We sell bench equipment to small electronics assemblers, many of whom still lay glue by hand and reject boards for uneven beads. We want a desktop glue dispensing robot with vision, to sell under our own name.

1. The needle must reach anywhere in 300 x 300 x 100 mm. The work weighs up to 5 kg, and the vertical axis must carry up to 2 kg.
2. Speed is 500 mm/s level and 300 mm/s up and down. The needle must return to a taught point within 0.05 mm.
3. The vision system must find marks on the work and correct the path before gluing.
4. It takes 30 ml syringes with Luer lock needles. Shops have air at 0.5 to 0.7 MPa on 6 mm hose. It must not drip between beads.
5. It stands loose on a bench, in a place 750 mm wide, deep and high; the screen and keyboard may reach outside. Two people lift it, so 60 kg at most.
6. A 17 inch screen (VESA 75), a keyboard and a mouse belong to the machine and must move out of the way. An operator leaning on the keyboard's support with 100 N must neither break it nor tip the machine.
7. Supply is 220 V, single phase. An emergency stop must end all motion and glue flow, the head must not fall, and restarting must take a deliberate act.
8. Glue drops and dust are normal, so keep them off the drives.
9. Our customers have no service engineers. Fuses and terminals must be reachable with the machine on its feet.
10. We expect 500 a year. It is a middle-priced product: cost matters, but not at the expense of a steady bead.
11. The maker is a machine shop that also works sheet metal. Its deburring drum takes pieces up to 300 mm long. Its assemblers do not align axes by hand, so the axes must come out square as assembled.

## Design

**What the bead and the bench ask**

The needle needs 300 x 300 x 100 mm of relative travel, and the frame has to fit a 750 mm place. I estimate the moving parts at 1.3 kg for the table, 3.9 kg for the vertical unit and 1.7 kg for the head. With the payloads, Y moves 6.3 kg, X moves 7.6 kg and Z lifts 3.7 kg. The hardest load on the structure is the operator: 100 N on the end of the keyboard tray.

**The table moves and the bridge stands**

The work travels fore and aft on a table, and a fixed bridge carries the cross slide and the vertical slide. The alternative is a bridge that travels over fixed work. It would move the beam (3.0 kg), two posts (2.9 kg each) and the 7.6 kg cross slide, 16 kg in all. On the belt pull chosen below that gives 63/16.4 = 3.8 m/s², against 10 m/s² for the table. The moving table needs length in the base: 300 mm of travel plus a 146 mm table fits within the 508 mm sides.

**Belts at 500 mm/s**

All axes use a 1.2 N m stepper, a 20-tooth pulley and a 15 mm HTD 3M belt. One turn is 60 mm, so 500 mm/s is 500 rpm. A ball screw of 10 mm lead would need 3000 rpm, where a stepper has little torque left.

The pitch radius is 9.55 mm, so holding torque gives 1.2/0.00955 = 126 N. I count on half, 63 N, at full speed.

- Y: 63/6.3 = 10 m/s².
- X: 63/7.6 = 8.3 m/s², which reaches full speed in 15 mm.
- Z: the weight takes 36 N and leaves 27 N, or 7 m/s² upward.

A full step is 0.3 mm, so the drivers divide it by 32, to 0.009 mm. There are no encoders. Each 5 N of friction leaves the motor short by 5/126/50 rad x 9.55 mm = 0.008 mm.

A belt does not hold a load without power. The Z motor therefore has a spring-applied brake of 1.5 N m, which is 157 N at the belt against 36 N of weight.

Each axis runs on two 12 mm miniature rails with four blocks. The X slide's 75 N hangs at most 143 mm in front of its rails: 10.7 N m over a 56 mm gauge is 191 N a rail, and one block is rated at 2.84 kN. Polyurethane buffers stand 2 to 3.5 mm beyond every travel.

**Keeping glue off the drives**

Rails and belt lie in a trough under a rigid cover, and the carriage reaches round the cover through two slots. Bellows would seal better, but if they fold to a sixth they add 60 mm at each end of a 300 mm travel. On Y, where drops fall, the slots face sideways under the cover's skirts. The slots are still open, and so far the wipers on the blocks are the only seals.

**A frame from sawn profiles**

Sides, uprights, beam, beds and the axes' covers are 6063 extrusions. A side weighs about 3.2 kg; milled from solid bar of its outline it would start at 8.8 kg. At 500 machines the sides alone use 508 m of profile a year, which carries a die. A welded steel frame would need its rail seats machined after welding. Here both seats of a bed are milled in one clamping, together with their holes.

Fourteen 5 mm dowels set the axes square. In each upright, one dowel of a pair sits in a round hole and the other in a slot that points at the first. The pair fixes the angle, and scatter in the hole spacing does not jam it.

Carriages, table and most head parts are milled 6061. Flat and folded parts are laser-cut sheet. The front fascia has two deep pockets and rounded corners, so it is moulded in flame-retardant ABS, with 1 degree of draft outside and 2 in the pockets. Pieces too long for the drum have their exposed edges broken on the mill.

**Camera beside the needle**

The camera, lens and ring light stand 54.5 mm to the left of the syringe on one tool plate. The barrel stands on a hard boss that sets the needle's height, and its holder can drop 10 mm for a short needle. The needle just touches the table at the bottom of Z.

Air passes a regulator and a three-port valve to the syringe. Without current the valve opens the syringe to a venturi, which draws the drip back.

**A hand on the keyboard tray**

Screen and tray hang on a 25 mm square arm with two friction pivots, so they swing clear by hand. The arm's front stop keeps the tray 35 mm to the right of the needle's travel; 10 degrees further forward, its left corner would lie under the syringe's holder. The right feet stand 58 mm outside the right side, on milled outriggers that are bolted to its lower slot. With 100 N on the tray's end and the station's own weight, the first pivot takes up to 64 N m.

- Pivot pin, 16 mm C45: 64 000/400 mm³ = 160 MPa.
- Arm, through its eye: 64 000/729 mm³ = 88 MPa.
- Tray, 2.5 mm steel beside the post: 15 200/169 mm³ = 90 MPa.
- Post's foot, 105 x 3 mm: 66 MPa in bending and 65 MPa in twist.
- Outrigger, with the machine's weight and the hand on one foot: 610 N x 58 mm/589 mm³ = 60 MPa.

A hand on the tray's front corner raises this to 178 MPa in the pin, 97 MPa in the arm and, bending and twist together, 170 MPa in the post's foot. Yield is 305 MPa for C45, 240 for 6061-T6 and 235 for S235.

**Stop, power and cables**

The stop button drops a relay that feeds the drivers, closes the brake and vents the syringe. The relay holds itself in, so only the reset button restarts it. Drivers, computer, screen and board draw 8.4 + 1.3 + 0.8 + 1.2 = 11.7 A from a 14.6 A supply. Every 24 V branch has its own fuse.

Leads climb inside the left upright, pass through a drag chain on top of the beam and hang in a loop to the head. Motors and home switches plug in, so a lead can be changed whole.

**Building and opening it**

The sides go on the floor first, then the outriggers and feet, and then the electrics and cross members. Each axis is built on its own bed: Y and X on the bench, Z on the bridge. The left upright goes on, the X axis hangs on its dowels, and the right upright closes the frame. The head, air box and fascia follow. Wiring is done from above before the two decks slide in from the rear.

For service the rear cover comes off and the decks slide out. This needs 0.55 m behind the machine, so on a bench against a wall it has to be turned round.

**Check against the brief**

1. Reach: met, 300 x 300 x 100 mm. Payloads: met on the force budget above.
2. Speed: 500 and 300 mm/s as calculated; torque at speed is to be tested. Repeatability within 0.05 mm: to be tested.
3. Vision: missed for marks at the edge of the widest work, otherwise to be tested. Camera and needle share only 245 mm of the 300 mm width and, as the camera stands 9 mm further forward, 291 mm of the depth. That covers the 195 mm table but not the widest overhanging work. May the marks on such work lie within 245 x 291 mm? If not, the X travel must grow by 55 mm and the Y travel by 9 mm.
4. Syringe and air connections: met, with a sleeve for the 25 mm barrel, Luer lock and a 6 mm inlet for 1 MPa. Dripping: to be tested.
5. Space: met, about 650 wide, 610 deep (670 over the video lead) and 660 mm high. Mass: estimated at 52 kg, to be weighed.
6. Screen mount and swing: met, VESA 75 and pivots of 80 and 60 degrees. Leaning: strength met, as no stress above passes three quarters of yield; whether the arm's block slips on the upright has to be worked out from its screws' preload and tested, and dowels added if it can. Tipping: with the right feet under the side, the weight would give about 64 N m about them, and a hand on the tray's front corner would press up to 0.61 m outside them, so the machine would tip at 64/0.61 = 105 N. The outriggers set these feet 80 mm further out: (64 + 510 N x 0.08 m)/0.53 m = 198 N at that corner. To be tested.
7. Supply: met, 220 V in and 11.7 of 14.6 A drawn. Stop: missed. The circuit cuts the drives and vents the syringe, but X and Y have no brakes and may coast as far as their buffers. The drivers' power, and their step signals, which the button's second contact now cuts at once, must go only after a fixed delay, in which the controller brakes them (X needs 0.5/8.3 = 0.06 s); Z brake and valve still act at once. For this the controller needs a signal straight from the button, as its present one comes from behind the relay and would drop only after the delay. The delay's length, and a circuit that ends it whatever the controller does, have to be worked out. Their stopping distance is to be tested, as is the head's drop before the brake bites. Restart: the drivers wait for the reset button; it isn't shown that brake and valve do too, so their feed must pass through both the button's first contact, which cuts it at once, and the relay's holding contact.
8. Glue and dust: missed, because of the open slots. Brush strips must close them, and the covers must give them room, since the carriages now pass with 1 to 1.5 mm to spare. The covers' new section has to be worked out, and what the bristles' friction costs in repeatability is to be tested.
9. Service access: met, with the room behind noted above.
10. Cost: not costed; parts and assembly must be priced at 500 a year before release. Steady bead: to be tested.
11. Deburring and squareness: long pieces are provided for; squareness from the dowels is to be measured on the first frames.

The model below has neither the stop circuit's changes nor the brushes yet, and its release waits for both; the X and Y travels wait for the buyer's answer.

design.py (build123d, millimetres) builds the pieces and their assembly, and ends with product, the parts list, where each made piece names the folder of its shop programs. Its other words: bodies: what moves as one, the first standing still; joins: how the copies of a body hold; joints: a tree, each at 0 in the pose drawn; flexible: thin and springy; stops: copies that meet at the end of a range; couples: gears, screws, belts and cables; cables: drawn only; order: each copy with the way it comes from, and how far; show: about six seconds of the product at work; slings: cloth or cord fast to two bodies; carries: the load of its use; yearly: how many are made in a year; spec: the ratings, loads, sizes and flows of such a product; drives: what moves each axis; tools: tool points with their payload. Part 1 of 5:

FILE: design.py
"""Benchtop vision glue dispenser: three belt axes of 300 x 300 x 100, camera and syringe head, monitor station."""
import math
from contextlib import contextmanager
from functools import cache

from build123d import *

# Threads and screws
PITCH = {3: 0.5, 4: 0.7, 5: 0.8, 6: 1.0, 8: 1.25}
CLEAR = {3: 3.4, 4: 4.5, 5: 5.5, 6: 6.6}
SINK = {3: 6.2, 4: 8, 5: 9.5, 6: 11}
CAP_HEAD = {3: (5.5, 2.5), 4: (7, 3), 5: (8.5, 4), 6: (10, 5)}  # ISO 4762: head, key
BUTTON_HEAD = {3: (5.7, 1.65, 2), 4: (7.6, 2.2, 2.5), 5: (9.5, 2.75, 3), 6: (10.5, 3.3, 4)}  # ISO 7380: head, height, key
NUT = {3: (5.5, 2.4), 4: (7, 3.2)}  # ISO 4032: across flats, height
CLINCH_HOLE, STUD_D, STUD_L = 4.2, 4, 10  # self-clinching nut M3 and stud M4
LEAD_IN = 0.5  # chamfer on shaft ends and spigots
DOWEL_D, DOWEL_L, DOWEL_SLIP, DOWEL_PILOT = 5, 16, 5.02, 4.9  # ISO 2338: pressed into one piece, a slip fit in the other
DOWEL_HALF, DOWEL_SHORT = DOWEL_L / 2, 4.5  # how far it stands out: into a profile's end or wall, and into a bed's floor
DOWEL_ROOM, DOWEL_FLOAT = DOWEL_HALF + 0.5, 0.5  # depth of the slip fit, and how far a slot lets its dowel lie off either way

# Base. The origin lies on the floor, in the middle of the plane of the uprights' front faces.
FOOT_H = 15
BASE_W, BASE_H, BASE_L, BASE_Y = 454, 140, 508, -113
SIDE_T, SIDE_WALL = 22, 3
SIDE_SLOTS, SIDE_PORTS, PORT_IN = (20, 126), (60, 96), 12  # heights on the side profile
SIDE_ROOMS = [(9, 20, 27), (3, 30, 53), (3, 67, 89), (3, 103, 117), (9, 119.5, 131)]  # inset, bottom, top
SLOT_MOUTH, SLOT_LIP, SLOT_W, SLOT_DEEP = 6.2, 1.8, 11, 6.2  # T-slot of the 20 mm profile series
SHELF_W, SHELF_T, LEDGE_T, SOLE_W, SOLE_H = 24, 10, 9, 29, 20
CROSS_W, CROSS_T, CROSS_AT, CROSS_BOLT, CROSS_SINK = 40, 20, (-232, -80, 140), 12, 9
FLOOR_T, FLOOR_SCREWS, FLOOR_SCREW_IN = 3, (-205, -70, 70, 205), 38
FEET_AT, FOOT_IN, FOOT_OUT = (-238, 238), 22, 58  # from the sides' outer faces: the left feet in, the right feet out, against a hand on the tray
OUTRIGGER_W, OUTRIGGER_H, OUTRIGGER_T, OUTRIGGER_FOOT_T, OUTRIGGER_SCREWS = 30, 60, 14.5, 14, 16
DECK_T, DECK_H, DECK_GROOVE, DECK_PLAY = 1.5, 136.2, 3.5, 0.5
LUG_W, LUG_L, LUG_HOLE, DECK_EAR, DECK_EAR_OUT = 12, 17, 11, 20, 6  # earth lug and ears of each deck
SHELF_HOLE_Y = 122  # earth screw on the left shelf
POST_W, POST_T, POST_L, POST_SCREWS = 17, 14, 96, 76
HARNESS_D, HARNESS_H, AIR_LEAD_D, BOX_LEAD_D, HOME_LEAD_D = 25, 41.5, 12, 16, 6.8  # cable ways
SHEET_T = 1.5
REAR_D = 37
INLET_AT, FAN_AT, JACK_AT, PORT_WINDOW = (-150, 75), (110, 85), (185, 70), (110, 28)
REAR_EARTH_AT = (-110, 45)
HALF, INNER = BASE_W / 2, BASE_W / 2 - SIDE_T
FRONT_Y, REAR_Y = BASE_Y - BASE_L / 2, BASE_Y + BASE_L / 2
SKIN = 3  # wall of the fascia, and how far the corner posts stand in from the sides
POST_H = sum(SIDE_PORTS) / 2

# Fascia
FASCIA_D, FASCIA_H, FASCIA_FLAT, FASCIA_R, FASCIA_EDGE, FASCIA_DRAFT = 57, 141, 14, 30, 9, 1
SLOPE_WALL = 4.2
COVE_R = SKIN / 2  # in the moulding's inside corners and at the pockets' floors
POCKET_W, POCKET_H, POCKET_D, POCKET_X, POCKET_Z, POCKET_WALL = 79, 59, 28, 118.5, 49, 2.5
PANEL_W, PANEL_LOW, PANEL_HIGH, PANEL_R = 384, -28, 30, 30
PANEL_SCREWS = [(x, y) for x in (-152, 0, 152) for y in (-23.5, 23.5)]
BUTTONS_X = (-143, -88, 88, 143)
PANEL_STUD = (-115.5, -4)  # an earth stud of its own on the back, so that changing a button leaves the earth on
BLANK_W, BLANK_H, BLANK_LAP, BLANK_T = 112, 38, 5, 1
BUTTON_HOLE, STOP_HOLE = 19.2, 22.3

# Bridge
UPRIGHT_W, UPRIGHT_D, UPRIGHT_H, UPRIGHT_WALL, UPRIGHT_FRONT, UPRIGHT_WEB = 32, 108, 502, 3, 5, 15
UPRIGHT_SLOTS, UPRIGHT_SINK, UPRIGHT_EYES = (20, 88), 7.5, 41
UPRIGHT_OUTER, UPRIGHT_INNER = 9, 11  # walls that take threads and dowels: outer of the middle cell, inner of the end cells
UPRIGHT_DOWELS, BEAM_DOWEL_Y = [(8, SIDE_PORTS[1]), (100, SIDE_PORTS[0])], 100
CAP_T, CAP_BOSS, CAP_BOSS_Y, BEAM_WAY_Y = 2, 9, 77, 66
BEAM_BOSSES, BEAM_BOSS, BEAM_FLANGE, BEAM_BACK = (58, 88), 14, 6, 106
BEAM_HOLE_AT, BEAM_LID_SCREWS = (-193, 88), (-172, 0, 172)

# All three axes are drawn in one frame: x along the travel, y across
BED_BACK, BED_FLOOR, RIDGE_IN, SHOULDER = -18, -13, 20, 1.5
BED_W, BED_WALL, BED_RIM = 96, 3, 18  # X and Z
Y_BED_W, Y_BED_WALL, Y_BED_RIM, Y_END_T = 118, 6, 11.5, 6
RAIL_W, RAIL_H, RAIL_PITCH, RAIL_SINK = 12, 8, 25, 4.5  # miniature profile rail 12
BLOCK_L, BLOCK_W, BLOCK_H, BLOCK_GAP, BLOCK_HOLES = 34.7, 27, 13, 3, (15, 20)
GAUGE, Y_GAUGE, BLOCK_SPAN = 56, 76, 60
CARRIAGE_L, CARRIAGE_T, RIB_IN, RIB_OUT, RIB_HOLES = 96, 9.5, 40, 53, 94
COVER_W, COVER_D, COVER_T, COVER_R, COVER_RIB, COVER_SCREWS, COVER_END, COVER_SEAT = 78, 10, 2, 4, 8, 30, 4, 24
Y_COVER_TOP, Y_COVER_T, Y_COVER_SKIRT, Y_COVER_BOSS = 36.5, 2.5, 12.5, 9
END_SCREWS = [(-30, -9), (30, -9)]
MOTOR_S, MOTOR_L, MOTOR_HOLES, MOTOR_PILOT, MOTOR_FLANGE, SHAFT_D, SHAFT_L, BRAKE_L = 56.4, 56, 47.14, 38.1, 5, 8, 21, 33  # NEMA 23
HOLDING_TORQUE = 1.2  # N m
BELT_PITCH, BELT_W, BELT_MID, BELT_BACK, BELT_LAND, BELT_TOOTH = 3, 15, 1.5, 0.8, 0.38, 1.15  # HTD 3M
PULLEY_TEETH, PULLEY_FLANGE, PULLEY_HUB, PULLEY_HUB_L, PULLEY_L = 20, 23, 15, 7.5, 25.5
PITCH_R = PULLEY_TEETH * BELT_PITCH / (2 * math.pi)
IDLER_L, IDLER_SPACER, IDLER_WASHER, AXLE_WAY = 18, 4, 1.5, 11.5
BEARING_BORE, BEARING_D, BEARING_W = 5, 13, 4  # 695
TENSIONER_T, TENSIONER_W, TENSIONER_OUT, TENSIONER_IN, TENSIONER_SCREWS, TENSIONER_SLOT = 5, 39, 16, 10, 30, (6, 3.6)
CLAMP_L, CLAMP_H, CLAMP_T, CLAMP_SCREWS, ANCHOR_T, ANCHOR_SCREWS, ANCHOR_SEAT = 42, 25, 2, 18.5, 12, 26, 1.5
BUFFER_D, BUFFER_H, BUFFER_STUD, BUFFERS, Y_BUFFERS = 10, 12, 6, [(-37, 17.5), (37, 17.5)], [(-44, 16), (44, 16)]
BUFFER_POST, X_BUFFER_POST, Z_TOP_POST, Z_BOTTOM_POST = 35, 15, 25, 30  # they set the buffers 2 to 3.5 beyond the travel
SENSOR_Y, SENSOR_L, SENSOR_HOLE, SENSOR_SPAN, SENSOR_LEAD_Y = -27, 6, 10, 7, -38.5
FLAG_T, FLAG_BLADE, FLAG_SCREWS = 1, (4.5, 18), [(-12, 18), (-4, 18)]  # the blade darkens the switch from 1 before the travel's end to 12.5 beyond it
# travel, where the carriage stands, rail length, motor and idler places
X_AXIS = dict(travel=300, at=22, rail=420, motor=195, idler=-204, gauge=GAUGE)
Y_AXIS = dict(travel=300, at=-22, rail=420, motor=195, idler=-204, gauge=Y_GAUGE)
Z_AXIS = dict(travel=100, at=9, rail=220, motor=101, idler=-118, gauge=GAUGE)
Y_SEAT_Z, X_SEAT_Z, Z_SEAT_Y, Z_MID = 148, FOOT_H + UPRIGHT_H - BED_W / 2, -42, 484.5
Y_BED_SCREWS, Y_BED_DOWELS = [(u, v) for u in CROSS_AT for v in (-13, 13)], (-49, 49)
CARRIAGE_TOP = BLOCK_H + CARRIAGE_T
X_RIB_TOP, Z_RIB_TOP, Z_RIB_L, Z_MOUNT = 48, 41, 60, 81
Y_RIB_TOP, Y_RIB_T = 44, 10

# Table
TABLE_W, TABLE_D, TABLE_T, TABLE_BOLTS = 195, 146, 8, (130, 60)
TABLE_CLAMPS, TABLE_GRID = (60, 120), (40, 36, 5, 4)

# Z housing, motor box and drag chain
Z_LOW, Z_HIGH, Z_CAP_T, DRAW_SINK = -143.5, 137.5, 8, 3
BOX_D, BOX_H, BOX_WALL, BOX_BACK, BOX_BOSS = 97, 79, 3, 5, 10
BOX_PORTS = [(y, BED_BACK - z) for y in (-42.5, 42.5) for z in (22, BOX_D - 5.5)]
BOX_GROOVES, HOUSING_GROOVES, GROOVE_W, GROOVE_D = (22, 38, 58, 74), (-6, 8), 2, 0.8
CHAIN_W, CHAIN_H, CHAIN_R, CHAIN_PITCH, CHAIN_IN, CHAIN_WALL, CHAIN_Y = 38, 19, 45, 20, 30, 2, 95  # drag chain 15 x 30
CHAIN_FIXED, CHAIN_MOVING, CHAIN_BEND = -160, -20, 140
CHAIN_SCREWS, CHAIN_TIE, CHAIN_BUNDLE_D = [(5, -6), (5, 6)], 15, 14  # on each end link

# Head, drawn on the tool plate's face: x to the right, y up from the slider's middle, z forward.
PLATE_W, PLATE_TOP, PLATE_LOW, PLATE_T, PLATE_PITCH = 108, 65.5, -176.5, 8, 35
PLATE_SPARES = [(-17.5, 58.5), (0, -82), (29.5, -82), (0, -121), (29.5, -121), (0, -141)]
TIE_AT, TIE_REACH, TIE_FOOT, TIE_LIFT, BUNDLE_D = (-30, 48), 8, 3, 5.5, 11
CAMERA_X, CAMERA_Z, CAMERA_S, CAMERA_L, CAMERA_TOP, CAMERA_NOSE, CAMERA_HOLES = -25, 37, 29, 42, -8.5, 12, (20, 22)
C_MOUNT, LENS_D, LENS_L = 25.4, 31, 51  # C mount, 1 inch x 32
BAR_W, BAR_T, BAR_TOP, BAR_LOW, BAR_SLOTS, BAR_SLOT_L, BAR_SLOT_X = 32, 10, 39.5, -146, (21, -80), 16, 7.5
BAR_SIDE_HOLES = (-12, -22, -32, -96, -105)
SPACER_TOP, SPACER_LOW, SPACER_SCREWS = 5, -52, [(-9, -1.5), (9, -1.5)]
BRACKET_TOP, BRACKET_LOW, BRACKET_T, BRACKET_SLOT, BRACKET_SCREW = -106, -148, 7, -123, -117
LIGHT_D, LIGHT_BORE, LIGHT_H, LIGHT_HOLES, LIGHT_PLATE_T, LIGHT_FEET = 64, 26, 16, 24, 3, 18
SYRINGE_X, SYRINGE_Z, BARREL_D, BARREL_BORE, BARREL_TOP, LUER_D = 29.5, 28, 25, 22.6, -91.5, 10  # 30 ml barrel, Luer lock
HOLDER_W, HOLDER_T, HOLDER_TOP, HOLDER_KNEE, HOLDER_LOW, HOLDER_SCREWS = 32, 9, -133.5, -171.5, -196.5, (-152, -168)
HOLDER_SLOT, HOLDER_SLOT_L = -157, 30  # the holder goes 10 lower for a short needle, or 4 higher
COLLAR_T, COLLAR_D, COLLAR_SCREWS, SLEEVE_D, SEAT_W, SEAT_T, SEAT_D, SEAT_SCREWS = 8, 47, 20, 28, 20, 6, 38, 10
SEAT_RING, BARREL_PLAY = (14.8, 2.4), 0.3  # O-ring P15
SEAT_BOSS_D, SEAT_BOSS_H, SEAT_LEAD_IN = 15, 3, 1.5  # the barrel stands on this boss, inside the ring
NEEDLE_TIP, PISTON_AT, PISTON_STROKE = -234.5, 56, (-54.5, 19)  # needle and piston
BARREL_LOW = HOLDER_LOW + SEAT_BOSS_H

# Air box, drawn from the left upright's outer front edge
AIR_W, AIR_D, AIR_H, AIR_Z, AIR_GAP = 80, 130, 195, 324, 3
AIR_X, GAUGE_H, THROTTLE_H, REGULATOR_H = -42, 145.5, 97, 49
AIR_SCREWS = [(y, z) for y in UPRIGHT_SLOTS for z in (25, 75)]
AIR_LID_SCREWS, AIR_LAP, AIR_TAB_SCREWS, AIR_KEY_WAY = (25, 97.5, 170), 20, (-58, -26), 7.5
AIR_INLET_AT, AIR_GROMMET_AT, AIR_LEAD_AT = (-62, 65), (-22, 65), (54, 160)
VALVE_AT, EJECTOR_AT, UNIT_SPAN = (-30, 135), (-30, 55), 30

# Monitor station
ARM_BLOCK, ARM_BLOCK_Z, ARM_BLOCK_SCREWS = (46, 44, 38), 223, [(y, z) for y in (-14, 14) for z in (8, 22)]
ARM_S, ARM_L, ARM_TURN, ARM_SWING, MONITOR_TURN, MONITOR_SWING, WASHER_T = 25, 241, -29, (0, 80), -24, (0, 60), 2  # drawn at the front stop, where the tray clears the needle's travel by 35
STOP_H, ARM_TIE, VIDEO_LEAD_D, POWER_LEAD_D = 8, 120, 6, 3.5  # stop shoulders, cable tie and the monitor's leads
PIN_D, PIN_PRESS, PIN_PLAY, PIN_SEAT, PIN_HEAD_D, PIN_HEAD_T, PIN_NECK_D, PIN_THREAD = 16, 0.03, 0.03, 35, 19, 3, 10, 13  # pivot pins
EYE_D, EYE_BUSH_L, SPRING_D, SPRING_BORE, SPRING_PACK_T, PIVOT_WASHER_T = 18, 10, 20, 10.2, 3, 1.6
SWIVEL_S, SWIVEL_H, SWIVEL_SCREWS = 44, 50, 30
STAND_W, STAND_T, STAND_LOW, STAND_TOP, STAND_FOOT, TRAY_TILT = 105, 3, 201.5, 555, 110, 5
TRAY_W, TRAY_D, TRAY_T, TRAY_LIP, TRAY_FRONT_LIP, TRAY_SIDE_LIP = 448, 162, 2.5, 13, 124, 90
TRAY_PLUG_D, TRAY_PLUGS = 6.6, [(x, y) for x in (-35, 35) for y in (-45, -85)]  # plug welds to the post's foot, under the keyboard
MONITOR_W, MONITOR_H, MONITOR_D, MONITOR_Z, SCREEN_W, SCREEN_H, VESA = 375, 310, 37, 505, 338, 270, 75
MONITOR_JACK = (-70, -75)  # on its back
KEYBOARD_W, KEYBOARD_D, KEYBOARD_X, MOUSE_AT = 292, 124, -59, (134, -96)
ARM_PIVOT = (HALF + UPRIGHT_W + ARM_BLOCK[0] / 2 + 1, UPRIGHT_D / 2)
ARM_Z = ARM_BLOCK_Z + ARM_BLOCK[2] + WASHER_T
SWIVEL_Z = ARM_Z + ARM_S + WASHER_T

# Electrics on the floor, from its middle. All terminals and fuses lie under the decks, clear of the cross members
SUPPLY_AT, PC_AT, BOARD_AT, RELAY_AT, FILTER_AT = (-55, -156), (116, 209), (-120, 30), (72, -156), (-70, 205)
EARTH_AT, EARTH_BAR_AT, EARTH_BAR_HOLES, EARTH_WAYS = (-170, 238), (-130, 208), 72, [9 * (i - 2.5) for i in range(6)]
DRIVE_FUSES_AT, FUSES_AT, FUSE_HOLES, FUSE_WAYS = (112, -156), (157, -156), 68, (-10, 0, 10, 20)
DRIVERS_AT = [(76, 5), (119, 5), (162, 5)]
DRIVER_SIZE, DRIVER_HOLES, PC_SIZE, PC_HOLES, RELAY_HOLES, FILTER_HOLES = (34, 118, 75.5), 112, (127, 160, 42), (75, 75), 44, 62
PC_SOCKET_H, PC_INSIDE = 17, {"USB plug": -40, "Network plug": 0, "Power plug": 40}
PC_OUTSIDE = [("Network plug", -38), ("USB plug", -14), ("USB plug", 8), ("Video plug", 36)]
LEAD_PLUGS = {"Power plug": ((10, 8, 8), (11, 15, 16)), "USB plug": ((12, 4.5, 10), (16, 8, 28)), "Network plug": ((11.7, 8, 14), (14, 13, 30)),
              "Video plug": ((14, 4.5, 9), (20, 11, 32)), "Motor plug": ((12, 6, 3.5), (13, 8, 10))}  # nose and grip: wide, high, long
DC_NOSE, DC_GRIP = (5.5, 9.5), (9, 26)  # barrel plug 5.5 x 2.5: across, long
BOARD_W, BOARD_D, BOARD_T, BOARD_HOLES, BOARD_LIFT = 150, 100, 1.6, (140, 90), 10
PLUG_PITCH, PLUG_ROW, PLUG_COLUMN, MODULE_AT = 16, 43, 67, (8, -8)
PLUGS = {"supply": (-PLUG_COLUMN, -10), "stop": (PLUG_COLUMN, -18), "relay": (PLUG_COLUMN, 2), "sense": (PLUG_COLUMN, 22),
         **{name: ((i - 3.5) * PLUG_PITCH, PLUG_ROW) for i, name in enumerate(("X home", "Z home", "valve", "brake", "light", "camera", "Y home", "fan"))},
         **{name: ((i - 3) * PLUG_PITCH, -PLUG_ROW) for i, name in enumerate(("button 1", "button 2", "X driver", "Y driver", "Z driver", "button 3", "button 4"))}}
# JST series and ways. Plugs of one kind have one pin-out; the stop circuit and what it feeds are latched XA. Spare ways only key a plug.
JST_PITCH = {"PH": 2, "XH": 2.5, "XA": 2.5, "VH": 3.96}
PLUG_KINDS = {name: kind for kind, names in {
    ("VH", 2): ["supply"], ("XH", 2): ["light", "fan"], ("XH", 3): ["X home", "Y home", "Z home"], ("XH", 4): ["X driver", "Y driver", "Z driver"],
    ("XA", 2): ["valve", "brake"], ("XA", 3): ["sense"], ("XA", 4): ["stop"], ("XA", 5): ["relay"],
    ("PH", 2): ["button 1", "button 2", "button 4"], ("PH", 3): ["button 3"], ("PH", 4): ["camera"]}.items() for name in names}

# Units from the catalogue
PANEL_PUSH_BUTTON_BARREL = 19  # barrel thread, major diameter
PANEL_PUSH_BUTTON_HEAD = 22  # head diameter
PANEL_PUSH_BUTTON_HEAD_H = 2  # head height
PANEL_PUSH_BUTTON_BUTTON = 14.5  # button diameter
PANEL_PUSH_BUTTON_RAISE = 0.3  # how far the button stands above the head
PANEL_PUSH_BUTTON_TRAVEL = 2.5  # button travel
PANEL_PUSH_BUTTON_THREAD_L = 16  # threaded length behind the panel's front
PANEL_PUSH_BUTTON_DEPTH = 30  # depth behind the panel's front, without the tabs
PANEL_PUSH_BUTTON_TABS = [[-4.75, 0], [0, 0], [4.75, 0]]  # tabs' places, x and y
PANEL_PUSH_BUTTON_TAB_L = 7  # tab length
PANEL_PUSH_BUTTON_NUT = 22  # nut across flats
PANEL_PUSH_BUTTON_PANEL = 2  # panel thickness for which the nut is drawn
PANEL_PUSH_BUTTON_RING = []  # diameter of the light ring, on lit sizes
LIT_ROCKER_SWITCH_L = 31  # rim length, in front of the panel
LIT_ROCKER_SWITCH_W = 25  # rim width
LIT_ROCKER_SWITCH_RIM = 2.2  # rim thickness
LIT_ROCKER_SWITCH_CUT_L = 28.5  # cut-out length
LIT_ROCKER_SWITCH_CUT_W = 22  # cut-out width
LIT_ROCKER_SWITCH_PANEL_MIN = 2.55  # thinnest panel
LIT_ROCKER_SWITCH_PANEL_MAX = 3  # thickest panel
LIT_ROCKER_SWITCH_DEPTH = 17  # body depth behind the panel's front, without the tabs
LIT_ROCKER_SWITCH_TILT = 8  # tilt of the rocker to either side
LIT_ROCKER_SWITCH_TAB_W = 6.3  # width of the push-on tabs
LIT_ROCKER_SWITCH_TAB_L = 9  # length of the tabs
LIT_ROCKER_SWITCH_TABS = [[0, -5.5], [0, 5.5], [10, -5.5], [10, 5.5]]  # tabs' places, x and y
EMERGENCY_STOP_D = 22  # threaded body in the hole
EMERGENCY_STOP_COLLAR = 29.5  # collar diameter
EMERGENCY_STOP_COLLAR_H = 8  # collar height
EMERGENCY_STOP_HEAD = 34  # mushroom head diameter
EMERGENCY_STOP_HEAD_H = 14  # head height
EMERGENCY_STOP_RISE = 31  # head's top above the panel, without a key
EMERGENCY_STOP_TRAVEL = 5  # travel to the latch
EMERGENCY_STOP_KEY_D = 0  # lock barrel in the head, 0 for twist release
EMERGENCY_STOP_PANEL = 4.5  # panel thickness that it is drawn for
EMERGENCY_STOP_MAX_PANEL = 5  # thickest panel
EMERGENCY_STOP_NUT = 29  # fixing ring diameter
EMERGENCY_STOP_NUT_H = 6  # fixing ring height
EMERGENCY_STOP_DEEP = 47  # depth behind the panel's front, without solder tabs
EMERGENCY_STOP_BLOCK_W = 10  # width of one contact block
EMERGENCY_STOP_BLOCK_L = 38  # length of the contact blocks
EMERGENCY_STOP_BLOCKS = 2  # contact blocks side by side
EMERGENCY_STOP_SCREW = 5.5  # head of a terminal screw, turned from behind (0: solder tabs)
EMERGENCY_STOP_TERM_W = 0  # solder tab's width (0: screw terminals)
EMERGENCY_STOP_TERM_T = 0  # solder tab's thickness
EMERGENCY_STOP_TERM_L = 0  # solder tab's length
IEC_INLET_W = 31  # overall width
IEC_INLET_H = 36  # overall height
IEC_INLET_CORE = 31  # width of the flange without its screw lugs
IEC_INLET_T = 3  # flange thickness
IEC_INLET_CUT_W = 27.5  # cut-out width
IEC_INLET_CUT_H = 32  # cut-out height
IEC_INLET_CUT_R = 2  # largest corner radius of the cut-out
IEC_INLET_SCREWS = []  # screws from the middle, along x; none if it snaps in
IEC_INLET_SCREW = 3.4  # screw hole, countersunk for M3
IEC_INLET_CLIPS = [-1, 1]  # sides with a snap, -1 and 1; none if it is screwed
IEC_INLET_PANEL = 1.5  # panel thickness (snap-in: exact, screwed: the most)
IEC_INLET_INLET_Y = 5  # middle of the inlet above the middle of the cut-out
IEC_INLET_FUSE_Y = [-10.2]  # middle of the fuse drawer; none without a fuse
IEC_INLET_BEHIND = 24  # depth of the body behind the panel's outside
IEC_INLET_TAB = 6.3  # tab width, 0.8 thick
IEC_INLET_TAB_L = 8  # tab length
FAN_S = 60  # side of the square frame
FAN_T = 25  # depth of the frame
FAN_P = 50  # pitch of the four screw holes
FAN_HOLE = 4.3  # screw hole
FAN_FL = 4  # thickness of each of the two flanges
FAN_BORE = 57  # air duct's inner diameter
FAN_HUB = 31  # rotor hub's diameter
FAN_BLADES = 7  # blades
FAN_ARMS = 3  # struts that hold the motor
FAN_ARM = 3  # depth of the struts
FAN_WIRE = 1.2  # lead's outer diameter
POWER_SUPPLY_ENCLOSED_L = 215  # length
POWER_SUPPLY_ENCLOSED_W = 115  # width
POWER_SUPPLY_ENCLOSED_H = 30  # height
POWER_SUPPLY_ENCLOSED_HOLES = [[-75.0, -25.0], [-75.0, 25.0], [75.0, -25.0], [75.0, 25.0]]  # threaded holes in the base, x and y
POWER_SUPPLY_ENCLOSED_THREAD = 4  # their thread
POWER_SUPPLY_ENCLOSED_SCREW_IN = 4  # how deep a screw may enter the base
POWER_SUPPLY_ENCLOSED_ENDS = 9  # screw terminals
POWER_SUPPLY_ENCLOSED_PITCH = 9.5  # terminals, centre to centre
POWER_SUPPLY_ENCLOSED_STEP = 17  # length of the terminals' end
POWER_SUPPLY_ENCLOSED_VENTS = [14, 12]  # ventilation holes along and across
POWER_SUPPLY_ENCLOSED_VENT_X = 26.5  # middle of the ventilation holes
POWER_SUPPLY_ENCLOSED_FAN = [60]  # fan diameter; none if it cools by itself
RUBBER_FOOT_STUD_D = 30  # diameter at the product
RUBBER_FOOT_STUD_D2 = 25.2  # diameter at the floor
RUBBER_FOOT_STUD_H = 15  # height of the foot, without the stud
RUBBER_FOOT_STUD_STUD = 8  # stud thread: M
RUBBER_FOOT_STUD_L = 12  # stud length
RUBBER_FOOT_STUD_PLATE = 2  # plate thickness
RUBBER_GROMMET_HOLE = 20  # hole in the panel
RUBBER_GROMMET_T = 1.5  # panel thickness
RUBBER_GROMMET_BORE = 15  # bore, for the cable
RUBBER_GROMMET_OD = 25  # flange diameter
RUBBER_GROMMET_F = 2  # flange thickness, each side
RUBBER_GROMMET_H = 5.5  # height over all
RUBBER_GROMMET_SKIN = 0  # skin that closes the bore at the outer face, 0 if open

UP, DOWN, LEFT, RIGHT, FRONT, BACK = (0, 0, 1), (0, 0, -1), (-1, 0, 0), (1, 0, 0), (0, -1, 0), (0, 1, 0)
ON, UNDER = (Align.CENTER, Align.CENTER, Align.MIN), (Align.CENTER, Align.CENTER, Align.MAX)
CUT = Mode.SUBTRACT


# Features. Holes run down the z axis of the locations in force.
def facing(way, *points):
    return [Location(Plane(point, z_dir=way)) for point in points]


def corners(wide, deep, x=0, y=0):
    return [(x + i * wide / 2, y + k * deep / 2) for i in (-1, 1) for k in (-1, 1)]


def polar(radius, angle):
    return radius * math.cos(math.radians(angle)), radius * math.sin(math.radians(angle))


def slab(x0, x1, y0, y1, z0, z1, mode=Mode.ADD):
    with Locations(((x0 + x1) / 2, (y0 + y1) / 2, (z0 + z1) / 2)):
        Box(abs(x1 - x0), abs(y1 - y0), abs(z1 - z0), mode=mode)


def patch(x0, x1, y0, y1, r=0, mode=Mode.ADD):
    with Locations(((x0 + x1) / 2, (y0 + y1) / 2)):
        RectangleRounded(abs(x1 - x0), abs(y1 - y0), r, mode=mode) if r else Rectangle(abs(x1 - x0), abs(y1 - y0), mode=mode)


def disc(d, z0, z1, mode=Mode.ADD):
    with Locations((0, 0, (z0 + z1) / 2)):
        Cylinder(d / 2, abs(z1 - z0), mode=mode)


def drill(d, deep):
    Cylinder(d / 2, deep, align=UNDER, mode=CUT)


def tap(d, deep):
    """A blind thread, with its core hole three pitches deeper."""
    drill(d, deep)
    drill(round(d - PITCH[d], 1), deep + 3 * PITCH[d])


def dowel_seat(proud):
    """A dowel is pressed in down to the end of the reamed hole."""
    drill(DOWEL_D, DOWEL_L - proud)
    drill(DOWEL_PILOT, DOWEL_L - proud + 1)


def dowel_hole():
    drill(DOWEL_SLIP, DOWEL_ROOM)
    drill(DOWEL_PILOT, DOWEL_ROOM + 0.8)


def dowel_slot(plane):
    """For the second dowel of a pair. It runs along the plane's x, toward the first, and so holds the angle but not the distance."""
    with BuildSketch(plane) as slot:
        SlotCenterToCenter(2 * DOWEL_FLOAT, DOWEL_SLIP)
    return slot.sketch


def counterbore(d, deep, sink, above=0):
    drill(CLEAR[d], deep)
    disc(SINK[d], -sink, above, CUT)


def countersink(d, deep):
    drill(CLEAR[d], deep)
    Cone(d / 2, 1.12 * d, 0.62 * d, align=UNDER, mode=CUT)


def t_slot():
    """A T-slot that opens toward +y of the locations in force."""
    patch(-SLOT_MOUTH / 2, SLOT_MOUTH / 2, -SLOT_LIP, 0, mode=CUT)
    patch(-SLOT_W / 2, SLOT_W / 2, -SLOT_DEEP, -SLOT_LIP, mode=CUT)


def bend_section(plane, leg, t, angle):
    with BuildSketch(plane) as section:
        with BuildLine():
            inner, outer = (CenterArc((0, 2 * t), r, -90, angle) for r in (t, 2 * t))
            run = (outer % 1) * leg
            Polyline(inner @ 1, inner @ 1 + run, outer @ 1 + run, outer @ 1)
            Line(inner @ 0, outer @ 0)
        make_face()
    return section.sketch


def flange(at, out, up, wide, high, t, angle=90):
    """A leg bent up at radius t from the sheet's edge; at is the middle of that edge on the outer face."""
    plane = Plane(at, x_dir=out, z_dir=Vector(out).cross(Vector(up)))
    extrude(bend_section(plane, high - 2 * t, t, angle), amount=wide / 2, both=True)


def outline(plane, points):
    with BuildSketch(plane) as section:
        with BuildLine():
            Polyline(*points, close=True)
        make_face()
    return section.sketch


def turned(*points, mode=Mode.ADD):
    """A body of revolution about z through (radius, z) points."""
    revolve(outline(Plane.XZ, points), Axis.Z, mode=mode)


def knurl(d, z0, z1, count):
    with PolarLocations(d / 2, count):
        slab(-0.04 * d, 0.04 * d, -0.03 * d, 0.03 * d, z0, z1, CUT)


# Base
SHELF_TOP = Y_SEAT_Z + BED_BACK - CROSS_T - FOOT_H
SHELF_IN = SIDE_T + SHELF_W / 2


def side_section():
    """x runs inward from the outer face, y up."""
    with BuildSketch() as section:
        patch(0, SIDE_T, 0, BASE_H, 1)
        patch(SIDE_T - 2, SIDE_T + SHELF_W, SHELF_TOP - SHELF_T, SHELF_TOP)
        patch(SIDE_T - 2, SOLE_W, 0, SOLE_H)  # the left feet screw into this sole
        patch(SIDE_T - 2, SIDE_T + SHELF_W, FLOOR_T, FLOOR_T + LEDGE_T)
        for inset, low, high in SIDE_ROOMS:
            patch(inset, SIDE_T - SIDE_WALL, low, high, 1.5, CUT)
        with Locations(*[Location((0, h), 90) for h in SIDE_SLOTS], (SIDE_T / 2, BASE_H)):
            t_slot()
        patch(SIDE_T - DECK_GROOVE, SIDE_T, DECK_H, DECK_H + DECK_T + DECK_PLAY, mode=CUT)
    return section.sketch


def base_side(hand):
    """Along z from its middle; hand is 1 on the left, where +z points to the front, and -1 on the right."""
    with BuildPart() as side:
        extrude(side_section(), amount=BASE_L / 2, both=True)
        for end in (-1, 1):
            with Locations(*facing((0, 0, end), *[(PORT_IN, h, end * BASE_L / 2) for h in SIDE_PORTS])):
                tap(5, 13)
        with Locations(*facing(BACK, *[(SHELF_IN, SHELF_TOP, -hand * (u + k * CROSS_BOLT)) for u in CROSS_AT for k in (-1, 1)])):
            drill(6, SHELF_T)
        with Locations(*facing(BACK, (SHELF_IN, SHELF_TOP, -hand * CROSS_AT[-1]))):
            drill(DOWEL_SLIP, SHELF_T)
        with Locations(*facing(LEFT, *[(0, h, hand * (BASE_Y - y)) for y, h in UPRIGHT_DOWELS])):
            dowel_seat(DOWEL_HALF)
        with Locations(*facing(FRONT, *[(FLOOR_SCREW_IN, FLOOR_T, u) for u in FLOOR_SCREWS])):
            drill(4, LEDGE_T)
        if hand == 1:  # the left feet, the frame's earth screw, and the harness's way into the left upright
            with Locations(*facing(FRONT, *[(FOOT_IN, 0, u) for u in FEET_AT])):
                tap(8, RUBBER_FOOT_STUD_L + 2)
            with Locations(*facing(BACK, (SHELF_IN, SHELF_TOP, BASE_Y - SHELF_HOLE_Y))):
                drill(4, SHELF_T)
            with Locations(*facing(LEFT, (0, HARNESS_H, BASE_Y - UPRIGHT_D / 2))):
                drill(HARNESS_D, SIDE_T)
    return side.part


def make_left_side():
    return base_side(1)


def make_right_side():
    return base_side(-1)


def make_outrigger():
    """Carries a right foot; x runs outward from the side's outer face, z up from its underside."""
    half = OUTRIGGER_W / 2
    with BuildPart() as outrigger:
        slab(0, OUTRIGGER_T, -half, half, 0, OUTRIGGER_H)
        slab(0, FOOT_OUT + half, -half, half, 0, OUTRIGGER_FOOT_T)
        with Locations(*facing(RIGHT, *[(OUTRIGGER_T, k * OUTRIGGER_SCREWS / 2, SIDE_SLOTS[0]) for k in (-1, 1)])):
            drill(CLEAR[6], OUTRIGGER_T)
        with Locations(*facing(DOWN, (FOOT_OUT, 0, 0))):
            drill(8, OUTRIGGER_FOOT_T)
    return outrigger.part


def make_cross_member():
    with BuildPart() as bar:
        Box(2 * INNER - 1, CROSS_W, CROSS_T, align=UNDER)
        with Locations(*corners(2 * (HALF - SHELF_IN), 2 * CROSS_BOLT)):
            counterbore(6, CROSS_T, CROSS_SINK)
        with Locations(*[(v, 0) for u, v in Y_BED_SCREWS[:2]]):
            tap(5, 12.5)
        with Locations(*[(v, 0) for v in Y_BED_DOWELS], *facing(DOWN, *[(k * (HALF - SHELF_IN), 0, -CROSS_T) for k in (-1, 1)])):
            dowel_seat(DOWEL_SHORT)  # only the rear member, beside the uprights, takes its dowels
    return bar.part


def make_corner_post():  # carries the fascia or the rear cover
    with BuildPart() as post:
        slab(SKIN, SKIN + POST_W, -POST_L / 2, POST_L / 2, 0, POST_T)
        with Locations(*[(PORT_IN, h - POST_H, POST_T) for h in SIDE_PORTS]):
            counterbore(5, POST_T, 5.5)
        with Locations(*facing(LEFT, *[(SKIN, k * POST_SCREWS / 2, POST_T / 2) for k in (-1, 1)])):
            tap(4, 10)
    return post.part


def flange_holes(*units):
    return [(x, y + k * span / 2) for (x, y), span in units for k in (-1, 1)]


SUPPLY_SCREWS, PC_SCREWS = [(SUPPLY_AT[0] + x, SUPPLY_AT[1] + y) for x, y in POWER_SUPPLY_ENCLOSED_HOLES], corners(*PC_HOLES, *PC_AT)
UNIT_STUDS = flange_holes(*[(at, DRIVER_HOLES) for at in DRIVERS_AT], (RELAY_AT, RELAY_HOLES), (FILTER_AT, FILTER_HOLES), (DRIVE_FUSES_AT, FUSE_HOLES), (FUSES_AT, FUSE_HOLES))
EARTH_BAR_STUDS = flange_holes((EARTH_BAR_AT, EARTH_BAR_HOLES))
STUD_SPOTS, POST_SPOTS = UNIT_STUDS + EARTH_BAR_STUDS + [EARTH_AT], corners(*BOARD_HOLES[::-1], *BOARD_AT)
FLOOR_HOLES = [(k * (HALF - FLOOR_SCREW_IN), u) for k in (-1, 1) for u in FLOOR_SCREWS]
FEET = [(x, u) for x in (FOOT_IN - HALF, HALF + FOOT_OUT) for u in FEET_AT]  # left, then right


def make_floor():  # carries all the electrics; its left corners are cut away round the feet
    with BuildPart() as floor:
        with BuildSketch():
            RectangleRounded(2 * (HALF - SOLE_W) - 1, BASE_L - 1, 2)
            with Locations(*FEET[:2]):
                RectangleRounded(RUBBER_FOOT_STUD_D + 2, RUBBER_FOOT_STUD_D + 10, 3, mode=CUT)
            with Locations((0, 24 - BASE_L / 2)), GridLocations(14, 0, 21, 1):
                SlotOverall(24, 4, rotation=90, mode=CUT)  # cooling air comes in here
            for d, spots in ((CLEAR[4], FLOOR_HOLES + SUPPLY_SCREWS + PC_SCREWS), (STUD_D, STUD_SPOTS), (CLEAR[3], POST_SPOTS)):
                with Locations(*spots):
                    Circle(d / 2, mode=CUT)
        extrude(amount=FLOOR_T)
    return floor.part


DECK_X, DECK_W = (INNER + Y_BED_W / 2) / 2, INNER - Y_BED_W / 2 + 2 * (DECK_GROOVE - DECK_PLAY)
LUG_SPOT = (0, BASE_L / 2 - DECK_PLAY + DECK_T, DECK_T - LUG_HOLE)


def make_deck():
    """A lid that slides out to the rear, in the grooves of a side and the Y bed. The rear cover holds its ears against their ends."""
    half, end = DECK_W / 2, BASE_L / 2 - DECK_PLAY
    with BuildPart() as deck:
        with BuildSketch():
            patch(-half, half, -end, end)
            for k in (-1, 1):
                patch(k * (half + DECK_EAR_OUT - DECK_EAR), k * half, 0, BASE_L / 2 + DECK_EAR)
                patch(k * (half + DECK_EAR_OUT - DECK_EAR), k * (half + DECK_EAR_OUT), BASE_L / 2 + DECK_PLAY, end + REAR_D - SHEET_T, 2)
        extrude(amount=DECK_T)
        flange((0, end, DECK_T), BACK, DOWN, LUG_W, LUG_L, DECK_T)
        with Locations(*facing(FRONT, LUG_SPOT)):
            drill(CLEAR[4], DECK_T)
    return deck.part


def make_rear_cover():
    """x across, y up from the base's underside, z rearward from the sides' ends."""
    t, half = SHEET_T, HALF - SKIN + SHEET_T
    with BuildPart() as cover:
        with BuildSketch(Plane.XY.offset(REAR_D - t)):
            patch(-half + 2 * t, half - 2 * t, 2 * t, FASCIA_H - 2 * t)
            with Locations((-INLET_AT[0], INLET_AT[1])):
                RectangleRounded(IEC_INLET_CUT_W, IEC_INLET_CUT_H, 1, mode=CUT)
            with Locations((-JACK_AT[0], JACK_AT[1])):
                Circle(12.2 / 2, mode=CUT)
            with Locations((-PC_AT[0], FLOOR_T + PC_SOCKET_H + 2)):
                RectangleRounded(*PORT_WINDOW, 3, mode=CUT)  # the computer's face closes this window
            with Locations((-REAR_EARTH_AT[0], REAR_EARTH_AT[1])):
                Circle(STUD_D / 2, mode=CUT)
            with Locations((-FAN_AT[0], FAN_AT[1])):
                with GridLocations(FAN_P, FAN_P, 2, 2):
                    Circle(CLEAR[4] / 2, mode=CUT)
                for row in range(-3, 4):
                    with Locations((0, 7 * row)):
                        SlotOverall(round(2 * math.sqrt(28 ** 2 - (7 * row) ** 2)), 4, mode=CUT)
        extrude(amount=t)
        flange((0, FASCIA_H - 2 * t, REAR_D), BACK, DOWN, 2 * half - 4 * t - 2, REAR_D, t)
        flange((0, 2 * t, REAR_D), FRONT, DOWN, 2 * half - 4 * t - 2, REAR_D, t)
        for k in (-1, 1):
            flange((k * (half - 2 * t), FASCIA_H / 2, REAR_D), (k, 0, 0), DOWN, FASCIA_H - 4 * t - 2, REAR_D, t)
            with Locations(*facing((k, 0, 0), *[(k * half, POST_H + i * POST_SCREWS / 2, POST_T / 2) for i in (-1, 1)])):
                drill(CLEAR[4], t)
    return cover.part


# Fascia, drawn from the middle of its lower rear edge; it leaves the mould toward -y.
SLOPE_RUN = FASCIA_D - FASCIA_FLAT
SLOPE = Plane((0, -FASCIA_FLAT - SLOPE_RUN / 2, FASCIA_H - SLOPE_RUN / 2), x_dir=RIGHT, z_dir=(0, -1, 1))


def fascia_body(wall, slope_wall, back=0):
    """The fascia's outside, or with a wall the room in it; it runs on by back behind the rear edge."""
    lean = math.tan(math.radians(FASCIA_DRAFT))
    half, deep = HALF + POST_T * lean - wall, FASCIA_D - wall
    with BuildPart() as body:
        with BuildSketch() as plan:
            Polygon((-back * lean - half, back), (deep * lean - half, -deep), (half - deep * lean, -deep), (half + back * lean, back), align=None)
            fillet(plan.vertices().group_by(Axis.Y)[0], FASCIA_R - wall)
        extrude(amount=FASCIA_H)
        split(bisect_by=SLOPE.offset(-slope_wall), keep=Keep.BOTTOM)
        split(bisect_by=Plane((0, 0, FASCIA_H - wall), z_dir=(0, -lean, 1)), keep=Keep.BOTTOM)
        split(bisect_by=Plane((0, 0, wall), z_dir=(0, lean, 1)), keep=Keep.TOP)
        for k in (-1, 1):  # a facet runs down each end of the slope into the round corner
            top, low = Vector(k * (HALF - 1), -FASCIA_FLAT + 2, FASCIA_H), Vector(k * (HALF - FASCIA_R), -FASCIA_D, FASCIA_H - SLOPE_RUN)
            normal = (low - top).cross(Vector(k * HALF, FASCIA_R - FASCIA_D, FASCIA_H - SLOPE_RUN + FASCIA_EDGE) - top).normalized() * k
            split(bisect_by=Plane(top, z_dir=normal).offset(-wall), keep=Keep.BOTTOM)
    return body.part


def fascia_pocket(x, wall):
    with BuildPart() as pocket:
        with BuildSketch(Plane.XZ.offset(FASCIA_D)):
            with Locations((x, POCKET_Z)):
                Rectangle(POCKET_W + 2 * wall, POCKET_H + 2 * wall)
        extrude(amount=-POCKET_D - wall, taper=2)
        fillet(pocket.edges() - pocket.edges().group_by(Axis.Y)[0], COVE_R + wall)
    return pocket.part


def fascia_room():
    with BuildPart() as room:
        add(fascia_body(SKIN + COVE_R, SLOPE_WALL + COVE_R, back=SKIN))
        offset(amount=COVE_R, kind=Kind.ARC)  # a cove wherever two walls meet
        split(bisect_by=Plane.XZ, keep=Keep.TOP)
        for k in (-1, 1):
            add(fascia_pocket(k * POCKET_X, POCKET_WALL), mode=CUT)
        fillet([edge for wire in room.faces().sort_by(Axis.Y)[0].inner_wires() for edge in wire.edges()], COVE_R)
    return room.part


def panel_section(plane, play=0, top=PANEL_HIGH):
    with BuildSketch(plane) as section:
        patch(-PANEL_W / 2 - play, PANEL_W / 2 + play, PANEL_LOW - play, top)
        fillet(section.vertices().group_by(Axis.Y)[0], PANEL_R + play)
    return section.sketch


def fascia_moulding():
    with BuildPart() as fascia:
        add(fascia_body(0, 0))
        add(fascia_room(), mode=CUT)
        for k in (-1, 1):
            add(fascia_pocket(k * POCKET_X, 0), mode=CUT)
        extrude(panel_section(SLOPE.offset(-SHEET_T), 0.4, PANEL_HIGH + 5), amount=10, dir=FRONT, mode=CUT)
        with BuildSketch(SLOPE.offset(-SHEET_T - BLANK_T)):  # seat of the blank plate
            patch(-BLANK_W / 2 - BLANK_LAP - 0.5, BLANK_W / 2 + BLANK_LAP + 0.5, PANEL_LOW, PANEL_HIGH + 0.5)
        extrude(amount=10, dir=FRONT, mode=CUT)
        with BuildSketch(Plane.XZ):  # windows for the buttons' bodies
            for k in (-1, 1):
                patch(k * (BUTTONS_X[2] - 16), k * (BUTTONS_X[3] + 16), SLOPE.origin.Z - 13.5, SLOPE.origin.Z + 10, 3)
            with Locations((-POCKET_X, POCKET_Z)):
                Rectangle(LIT_ROCKER_SWITCH_CUT_L, LIT_ROCKER_SWITCH_CUT_W)
            with Locations((POCKET_X, POCKET_Z)):
                Circle(STOP_HOLE / 2)
        extrude(amount=FASCIA_D, mode=CUT)
    return fascia.part


FASCIA_SCREWS = [(k, (k * (HALF + POST_T / 2 * math.tan(math.radians(FASCIA_DRAFT))), -POST_T / 2, POST_H + i * POST_SCREWS / 2)) for k in (-1, 1) for i in (-1, 1)]

def make_fascia():
    with BuildPart() as fascia:
        add(fascia_moulding())
        with Locations(*[SLOPE.location * Pos(x, y) for x, y in PANEL_SCREWS]):
            drill(CLEAR[3], SLOPE_WALL + 0.5)
        with Locations(*[facing((k, 0, 0), at)[0] for k, at in FASCIA_SCREWS]):
            disc(CLEAR[4], 1, -SKIN - 1, CUT)
    return fascia.part


def make_button_panel():
    with BuildPart() as panel:
        extrude(panel_section(Plane.XY), amount=-SHEET_T)
        with Locations(*[(x, 0) for x in BUTTONS_X]):
            drill(BUTTON_HOLE, SHEET_T)
        with Locations(*PANEL_SCREWS):
            drill(CLEAR[3], SHEET_T)
        Box(BLANK_W, BLANK_H, SHEET_T, align=UNDER, mode=CUT)
    return panel.part


def make_blank_plate():  # closes the window in the button panel
    with BuildPart() as plate:
        with BuildSketch():
            patch(-BLANK_W / 2 - BLANK_LAP, BLANK_W / 2 + BLANK_LAP, PANEL_LOW + 0.3, PANEL_HIGH - 1.5, 2)
        extrude(amount=-BLANK_T)
        with Locations(*[at for at in PANEL_SCREWS if at[0] == 0]):
            drill(CLEAR[3], BLANK_T)
    return plate.part


# Axis beds
def bed_section(wide, wall, rim, gauge):
    """Floor, two rail ridges, one with stock for a shoulder, and two walls; x across, y up from the rail seats."""
    with BuildSketch() as section:
        patch(-wide / 2, wide / 2, BED_BACK, BED_FLOOR)
        for k in (-1, 1):
            patch(k * RIDGE_IN, k * (gauge + RAIL_W) / 2 + max(k, 0) * SHOULDER, BED_FLOOR, SHOULDER)
            patch(k * (wide / 2 - wall), k * wide / 2, BED_FLOOR, rim)
    return section.sketch


def rail_holes(axis):
    count = round(axis["rail"] / RAIL_PITCH)
    return [((i - (count - 1) / 2) * RAIL_PITCH, k * axis["gauge"] / 2) for k in (-1, 1) for i in range(count)]


def sensor_spot(axis):
    """Beyond the rail's end: the buffers stop the blocks 10 short of the switch."""
    return axis["rail"] / 2 + 2


def sensor_screws(axis):
    return [(sensor_spot(axis) + SENSOR_HOLE, SENSOR_Y + k * SENSOR_SPAN / 2) for k in (-1, 1)]


def lead_spot(axis):
    return sensor_spot(axis) + SENSOR_L / 2, SENSOR_LEAD_Y


def tensioner_spots(axis):
    return [(axis["idler"], k * TENSIONER_SCREWS / 2) for k in (-1, 1)]


def machine_bed(axis, start, end):
    """Rail seats, one with a shoulder, and the holes for rails, motor, tensioner and home switch."""
    edge = axis["gauge"] / 2 + RAIL_W / 2
    slab(start, end, -edge, edge, 0, SHOULDER, CUT)
    with Locations(*rail_holes(axis)):
        tap(3, 7.5)
    with Locations(*sensor_screws(axis)):
        tap(3, 5)
    with Locations((0, 0, BED_FLOOR)):
        with Locations(*tensioner_spots(axis)):
            drill(3, BED_FLOOR - BED_BACK)
        with Locations((axis["motor"], 0)):
            drill(MOTOR_PILOT + 0.1, BED_FLOOR - BED_BACK)
        with Locations((axis["idler"], 0)):
            drill(AXLE_WAY, BED_FLOOR - BED_BACK)  # room under the tip of the idler's axle
        with Locations(lead_spot(axis)):
            drill(HOME_LEAD_D, BED_FLOOR - BED_BACK)
    with Locations(*facing(DOWN, *[(x, y, BED_BACK) for x, y in corners(MOTOR_HOLES, MOTOR_HOLES, axis["motor"])])):
        tap(4, 8.5)


def tap_ends(start, end, spots, d, deep):
    for way, x in ((LEFT, start), (RIGHT, end)):
        with Locations(*facing(way, *[(x, y, z) for y, z in spots])):
            tap(d, deep)


Y_BED_L, Y_GROOVE = BASE_L - 2 * Y_END_T, FOOT_H + DECK_H - Y_SEAT_Z


def y_bed_section():
    with BuildSketch() as section:
        add(bed_section(Y_BED_W, Y_BED_WALL, Y_BED_RIM, Y_GAUGE))
        for k in (-1, 1):
            patch(k * (Y_BED_W / 2 - DECK_GROOVE), k * Y_BED_W / 2, Y_GROOVE, Y_GROOVE + DECK_T + DECK_PLAY, mode=CUT)
    return section.sketch


def make_y_bed():
    with BuildPart() as bed:
        extrude(Plane.YZ * y_bed_section(), amount=Y_BED_L / 2, both=True)
        machine_bed(Y_AXIS, -Y_BED_L / 2, Y_BED_L / 2)
        with Locations(lead_spot(Y_AXIS)):
            drill(HOME_LEAD_D + 1.8, -BED_FLOOR)  # through the ridge, for the home switch's plug and bush
        with Locations(*[(CROSS_AT[-1], v, BED_FLOOR) for v in Y_BED_DOWELS]):
            drill(DOWEL_SLIP, BED_FLOOR - BED_BACK)
        with Locations(*[(u, v, BED_FLOOR) for u, v in Y_BED_SCREWS]):
            countersink(5, BED_FLOOR - BED_BACK)
        tap_ends(-Y_BED_L / 2, Y_BED_L / 2, END_SCREWS, 4, 11.5)
    return bed.part


BEAM_BOLTS = [(k * (BED_W - BEAM_BOSS) / 2, COVER_SEAT - y) for k in (-1, 1) for y in BEAM_BOSSES]
BEAM_DOWELS = [(k * (BED_W - BEAM_BOSS) / 2, COVER_SEAT - BEAM_DOWEL_Y) for k in (-1, 1)]
BEAM_LID_SPOTS = [(x, k * (BED_W - BEAM_BOSS) / 2) for x in BEAM_LID_SCREWS for k in (-1, 1)]


def beam_section():
    with BuildSketch() as section:
        add(bed_section(BED_W, BED_WALL, BED_RIM, GAUGE))
        for k in (-1, 1):
            patch(k * (BED_W / 2 - BEAM_FLANGE), k * BED_W / 2, COVER_SEAT - BEAM_BACK, BED_BACK)
            patch(k * (BED_W / 2 - BEAM_BOSS), k * BED_W / 2, COVER_SEAT - BEAM_BACK, COVER_SEAT - BEAM_BOSSES[1] + BEAM_BOSS / 2)
        with Locations(*BEAM_BOLTS):
            Rectangle(BEAM_BOSS, BEAM_BOSS)
    return section.sketch


def make_beam():
    with BuildPart() as beam:
        extrude(Plane.YZ * beam_section(), amount=HALF, both=True)
        machine_bed(X_AXIS, -HALF, HALF)
        tap_ends(-HALF, HALF, BEAM_BOLTS, 6, 15)
        with Locations(*[at for k in (-1, 1) for at in facing((k, 0, 0), *[(k * HALF, y, z) for y, z in BEAM_DOWELS])]):
            dowel_seat(DOWEL_HALF)
        with Locations(*facing(DOWN, *[(x, y, COVER_SEAT - BEAM_BACK) for x, y in BEAM_LID_SPOTS])):
            tap(4, 8)
        with Locations(*facing(BACK, (BEAM_HOLE_AT[0], BED_W / 2, COVER_SEAT - BEAM_HOLE_AT[1]))):
            drill(HARNESS_D, BEAM_BOSS)
        with Locations(*facing(BACK, *[(CHAIN_FIXED + x, BED_W / 2, COVER_SEAT - CHAIN_Y + y) for x, y in CHAIN_SCREWS])):
            tap(3, 7)
        with Locations(*facing(BACK, (CHAIN_FIXED + CHAIN_TIE, BED_W / 2, COVER_SEAT - CHAIN_Y))):
            tap(4, 8)
    return beam.part


def make_beam_lid():
    with BuildPart() as lid:
        with BuildSketch():
            RectangleRounded(BASE_W - 1, BED_W, 1)
            with Locations(*BEAM_LID_SPOTS):
                Circle(CLEAR[4] / 2, mode=CUT)
            with Locations((X_AXIS["motor"] - 10, 0)), GridLocations(9, 0, 7, 1):
                SlotOverall(50, 4, rotation=90, mode=CUT)  # vents behind the motor
        extrude(amount=-SHEET_T)
    return lid.part


Z_MOUNT_SPOTS, Z_DOWELS = corners(RIB_HOLES, Z_MOUNT, X_SEAT_Z - Z_MID), [(0, k * RIB_HOLES / 2) for k in (-1, 1)]


def z_housing_section():
    with BuildSketch() as section:
        add(bed_section(BED_W, BED_WALL, BED_RIM, GAUGE))
        with Locations(*[(k * BED_W / 2, z) for k in (-1, 1) for z in HOUSING_GROOVES]):
            Rectangle(2 * GROOVE_D, GROOVE_W, mode=CUT)
    return section.sketch


def make_z_housing():
    with BuildPart() as housing:
        extrude(Plane.YZ.offset(Z_LOW) * z_housing_section(), amount=Z_HIGH - Z_LOW)
        machine_bed(Z_AXIS, Z_LOW, Z_HIGH)
        with Locations(*[(x, y, BED_FLOOR) for x, y in Z_MOUNT_SPOTS]):
            drill(CLEAR[4], BED_FLOOR - BED_BACK)
        with Locations(*[(X_SEAT_Z - Z_MID + y, x, BED_FLOOR) for x, y in Z_DOWELS]):
            drill(DOWEL_SLIP, BED_FLOOR - BED_BACK)
        tap_ends(Z_LOW, Z_HIGH, END_SCREWS, 4, 11.5)
    return housing.part


# Covers and end plates
def cover_section():
    with BuildSketch() as section:
        patch(-COVER_W / 2, COVER_W / 2, 0, COVER_D)
        fillet(section.vertices().group_by(Axis.Y)[-1], COVER_R)
        patch(-COVER_W / 2 + COVER_T, COVER_W / 2 - COVER_T, -COVER_D, COVER_D - COVER_T, COVER_R - COVER_T, CUT)
        for k in (-1, 1):
            patch(k * (COVER_SCREWS - COVER_RIB) / 2, k * (COVER_SCREWS + COVER_RIB) / 2, 0, COVER_D - 1)
    return section.sketch


def slot_cover(length):
    with BuildPart() as cover:
        extrude(Plane.YZ * cover_section(), amount=length / 2, both=True)
        with Locations((0, 0, COVER_D)), GridLocations(length - 2 * COVER_END, COVER_SCREWS, 2, 2):
            drill(CLEAR[3], COVER_D)
    return cover.part


X_COVER_L, Z_COVER_L = BASE_W + 2 * UPRIGHT_W, Z_HIGH - Z_LOW + 2 * Z_CAP_T


def make_x_cover():
    return slot_cover(X_COVER_L)


def make_z_cover():
    return slot_cover(Z_COVER_L)


Y_COVER_PORTS = [(k * (Y_BED_W - Y_COVER_BOSS) / 2, Y_COVER_TOP - Y_COVER_BOSS / 2) for k in (-1, 1)]
DRAW_Z = BED_FLOOR + TENSIONER_T / 2


def y_cover_section():
    with BuildSketch() as section:
        patch(-Y_BED_W / 2, Y_BED_W / 2, Y_COVER_TOP - Y_COVER_SKIRT, Y_COVER_TOP)
        fillet(section.vertices().group_by(Axis.Y)[-1], 1.5)
        patch(Y_COVER_T - Y_BED_W / 2, Y_BED_W / 2 - Y_COVER_T, 0, Y_COVER_TOP - Y_COVER_BOSS, mode=CUT)
        patch(Y_COVER_BOSS - Y_BED_W / 2, Y_BED_W / 2 - Y_COVER_BOSS, 0, Y_COVER_TOP - Y_COVER_T, 2, CUT)
    return section.sketch


def make_y_cover():
    with BuildPart() as cover:
        extrude(Plane.YZ * y_cover_section(), amount=Y_BED_L / 2, both=True)
        tap_ends(-Y_BED_L / 2, Y_BED_L / 2, Y_COVER_PORTS, 3, 8)
    return cover.part


def make_y_end_plate():
    with BuildPart() as plate:
        with BuildSketch():
            patch(-Y_BED_W / 2, Y_BED_W / 2, BED_BACK, Y_COVER_TOP, 1.5)
            for k in (-1, 1):  # the decks slide past
                patch(k * (Y_BED_W / 2 - DECK_GROOVE - 1), k * Y_BED_W, 2 * BED_BACK, Y_GROOVE + 2 * DECK_T, DECK_GROOVE, CUT)
        extrude(amount=Y_END_T)
        with Locations((0, 0, Y_END_T)):
            with Locations(*END_SCREWS, *Y_BUFFERS):
                drill(CLEAR[4], Y_END_T)
            with Locations((0, DRAW_Z)):
                drill(CLEAR[3], Y_END_T)
            with Locations(*Y_COVER_PORTS):
                countersink(3, Y_END_T)
    return plate.part


def z_cap(back, screws, draw):
    with BuildPart() as cap:
        with BuildSketch():
            patch(-BED_W / 2, BED_W / 2, back, COVER_SEAT, 1.5)
        extrude(amount=Z_CAP_T)
        with Locations(*[(x, y, Z_CAP_T) for x, y in screws]):
            counterbore(4, Z_CAP_T, 2)
        with Locations(*[(x, y, Z_CAP_T) for x, y in BUFFERS]):
            drill(4, Z_CAP_T)
        if draw:
            with Locations((0, DRAW_Z, Z_CAP_T)):
                counterbore(3, Z_CAP_T, DRAW_SINK)
        with Locations(*facing(BACK, *[(k * COVER_SCREWS / 2, COVER_SEAT, Z_CAP_T - COVER_END) for k in (-1, 1)])):
            tap(3, 7.5)
    return cap.part


def make_z_top_cap():
    return z_cap(BED_BACK - BOX_D, END_SCREWS + BOX_PORTS, False)


def make_z_bottom_cap():
    return z_cap(BED_BACK, END_SCREWS, True)
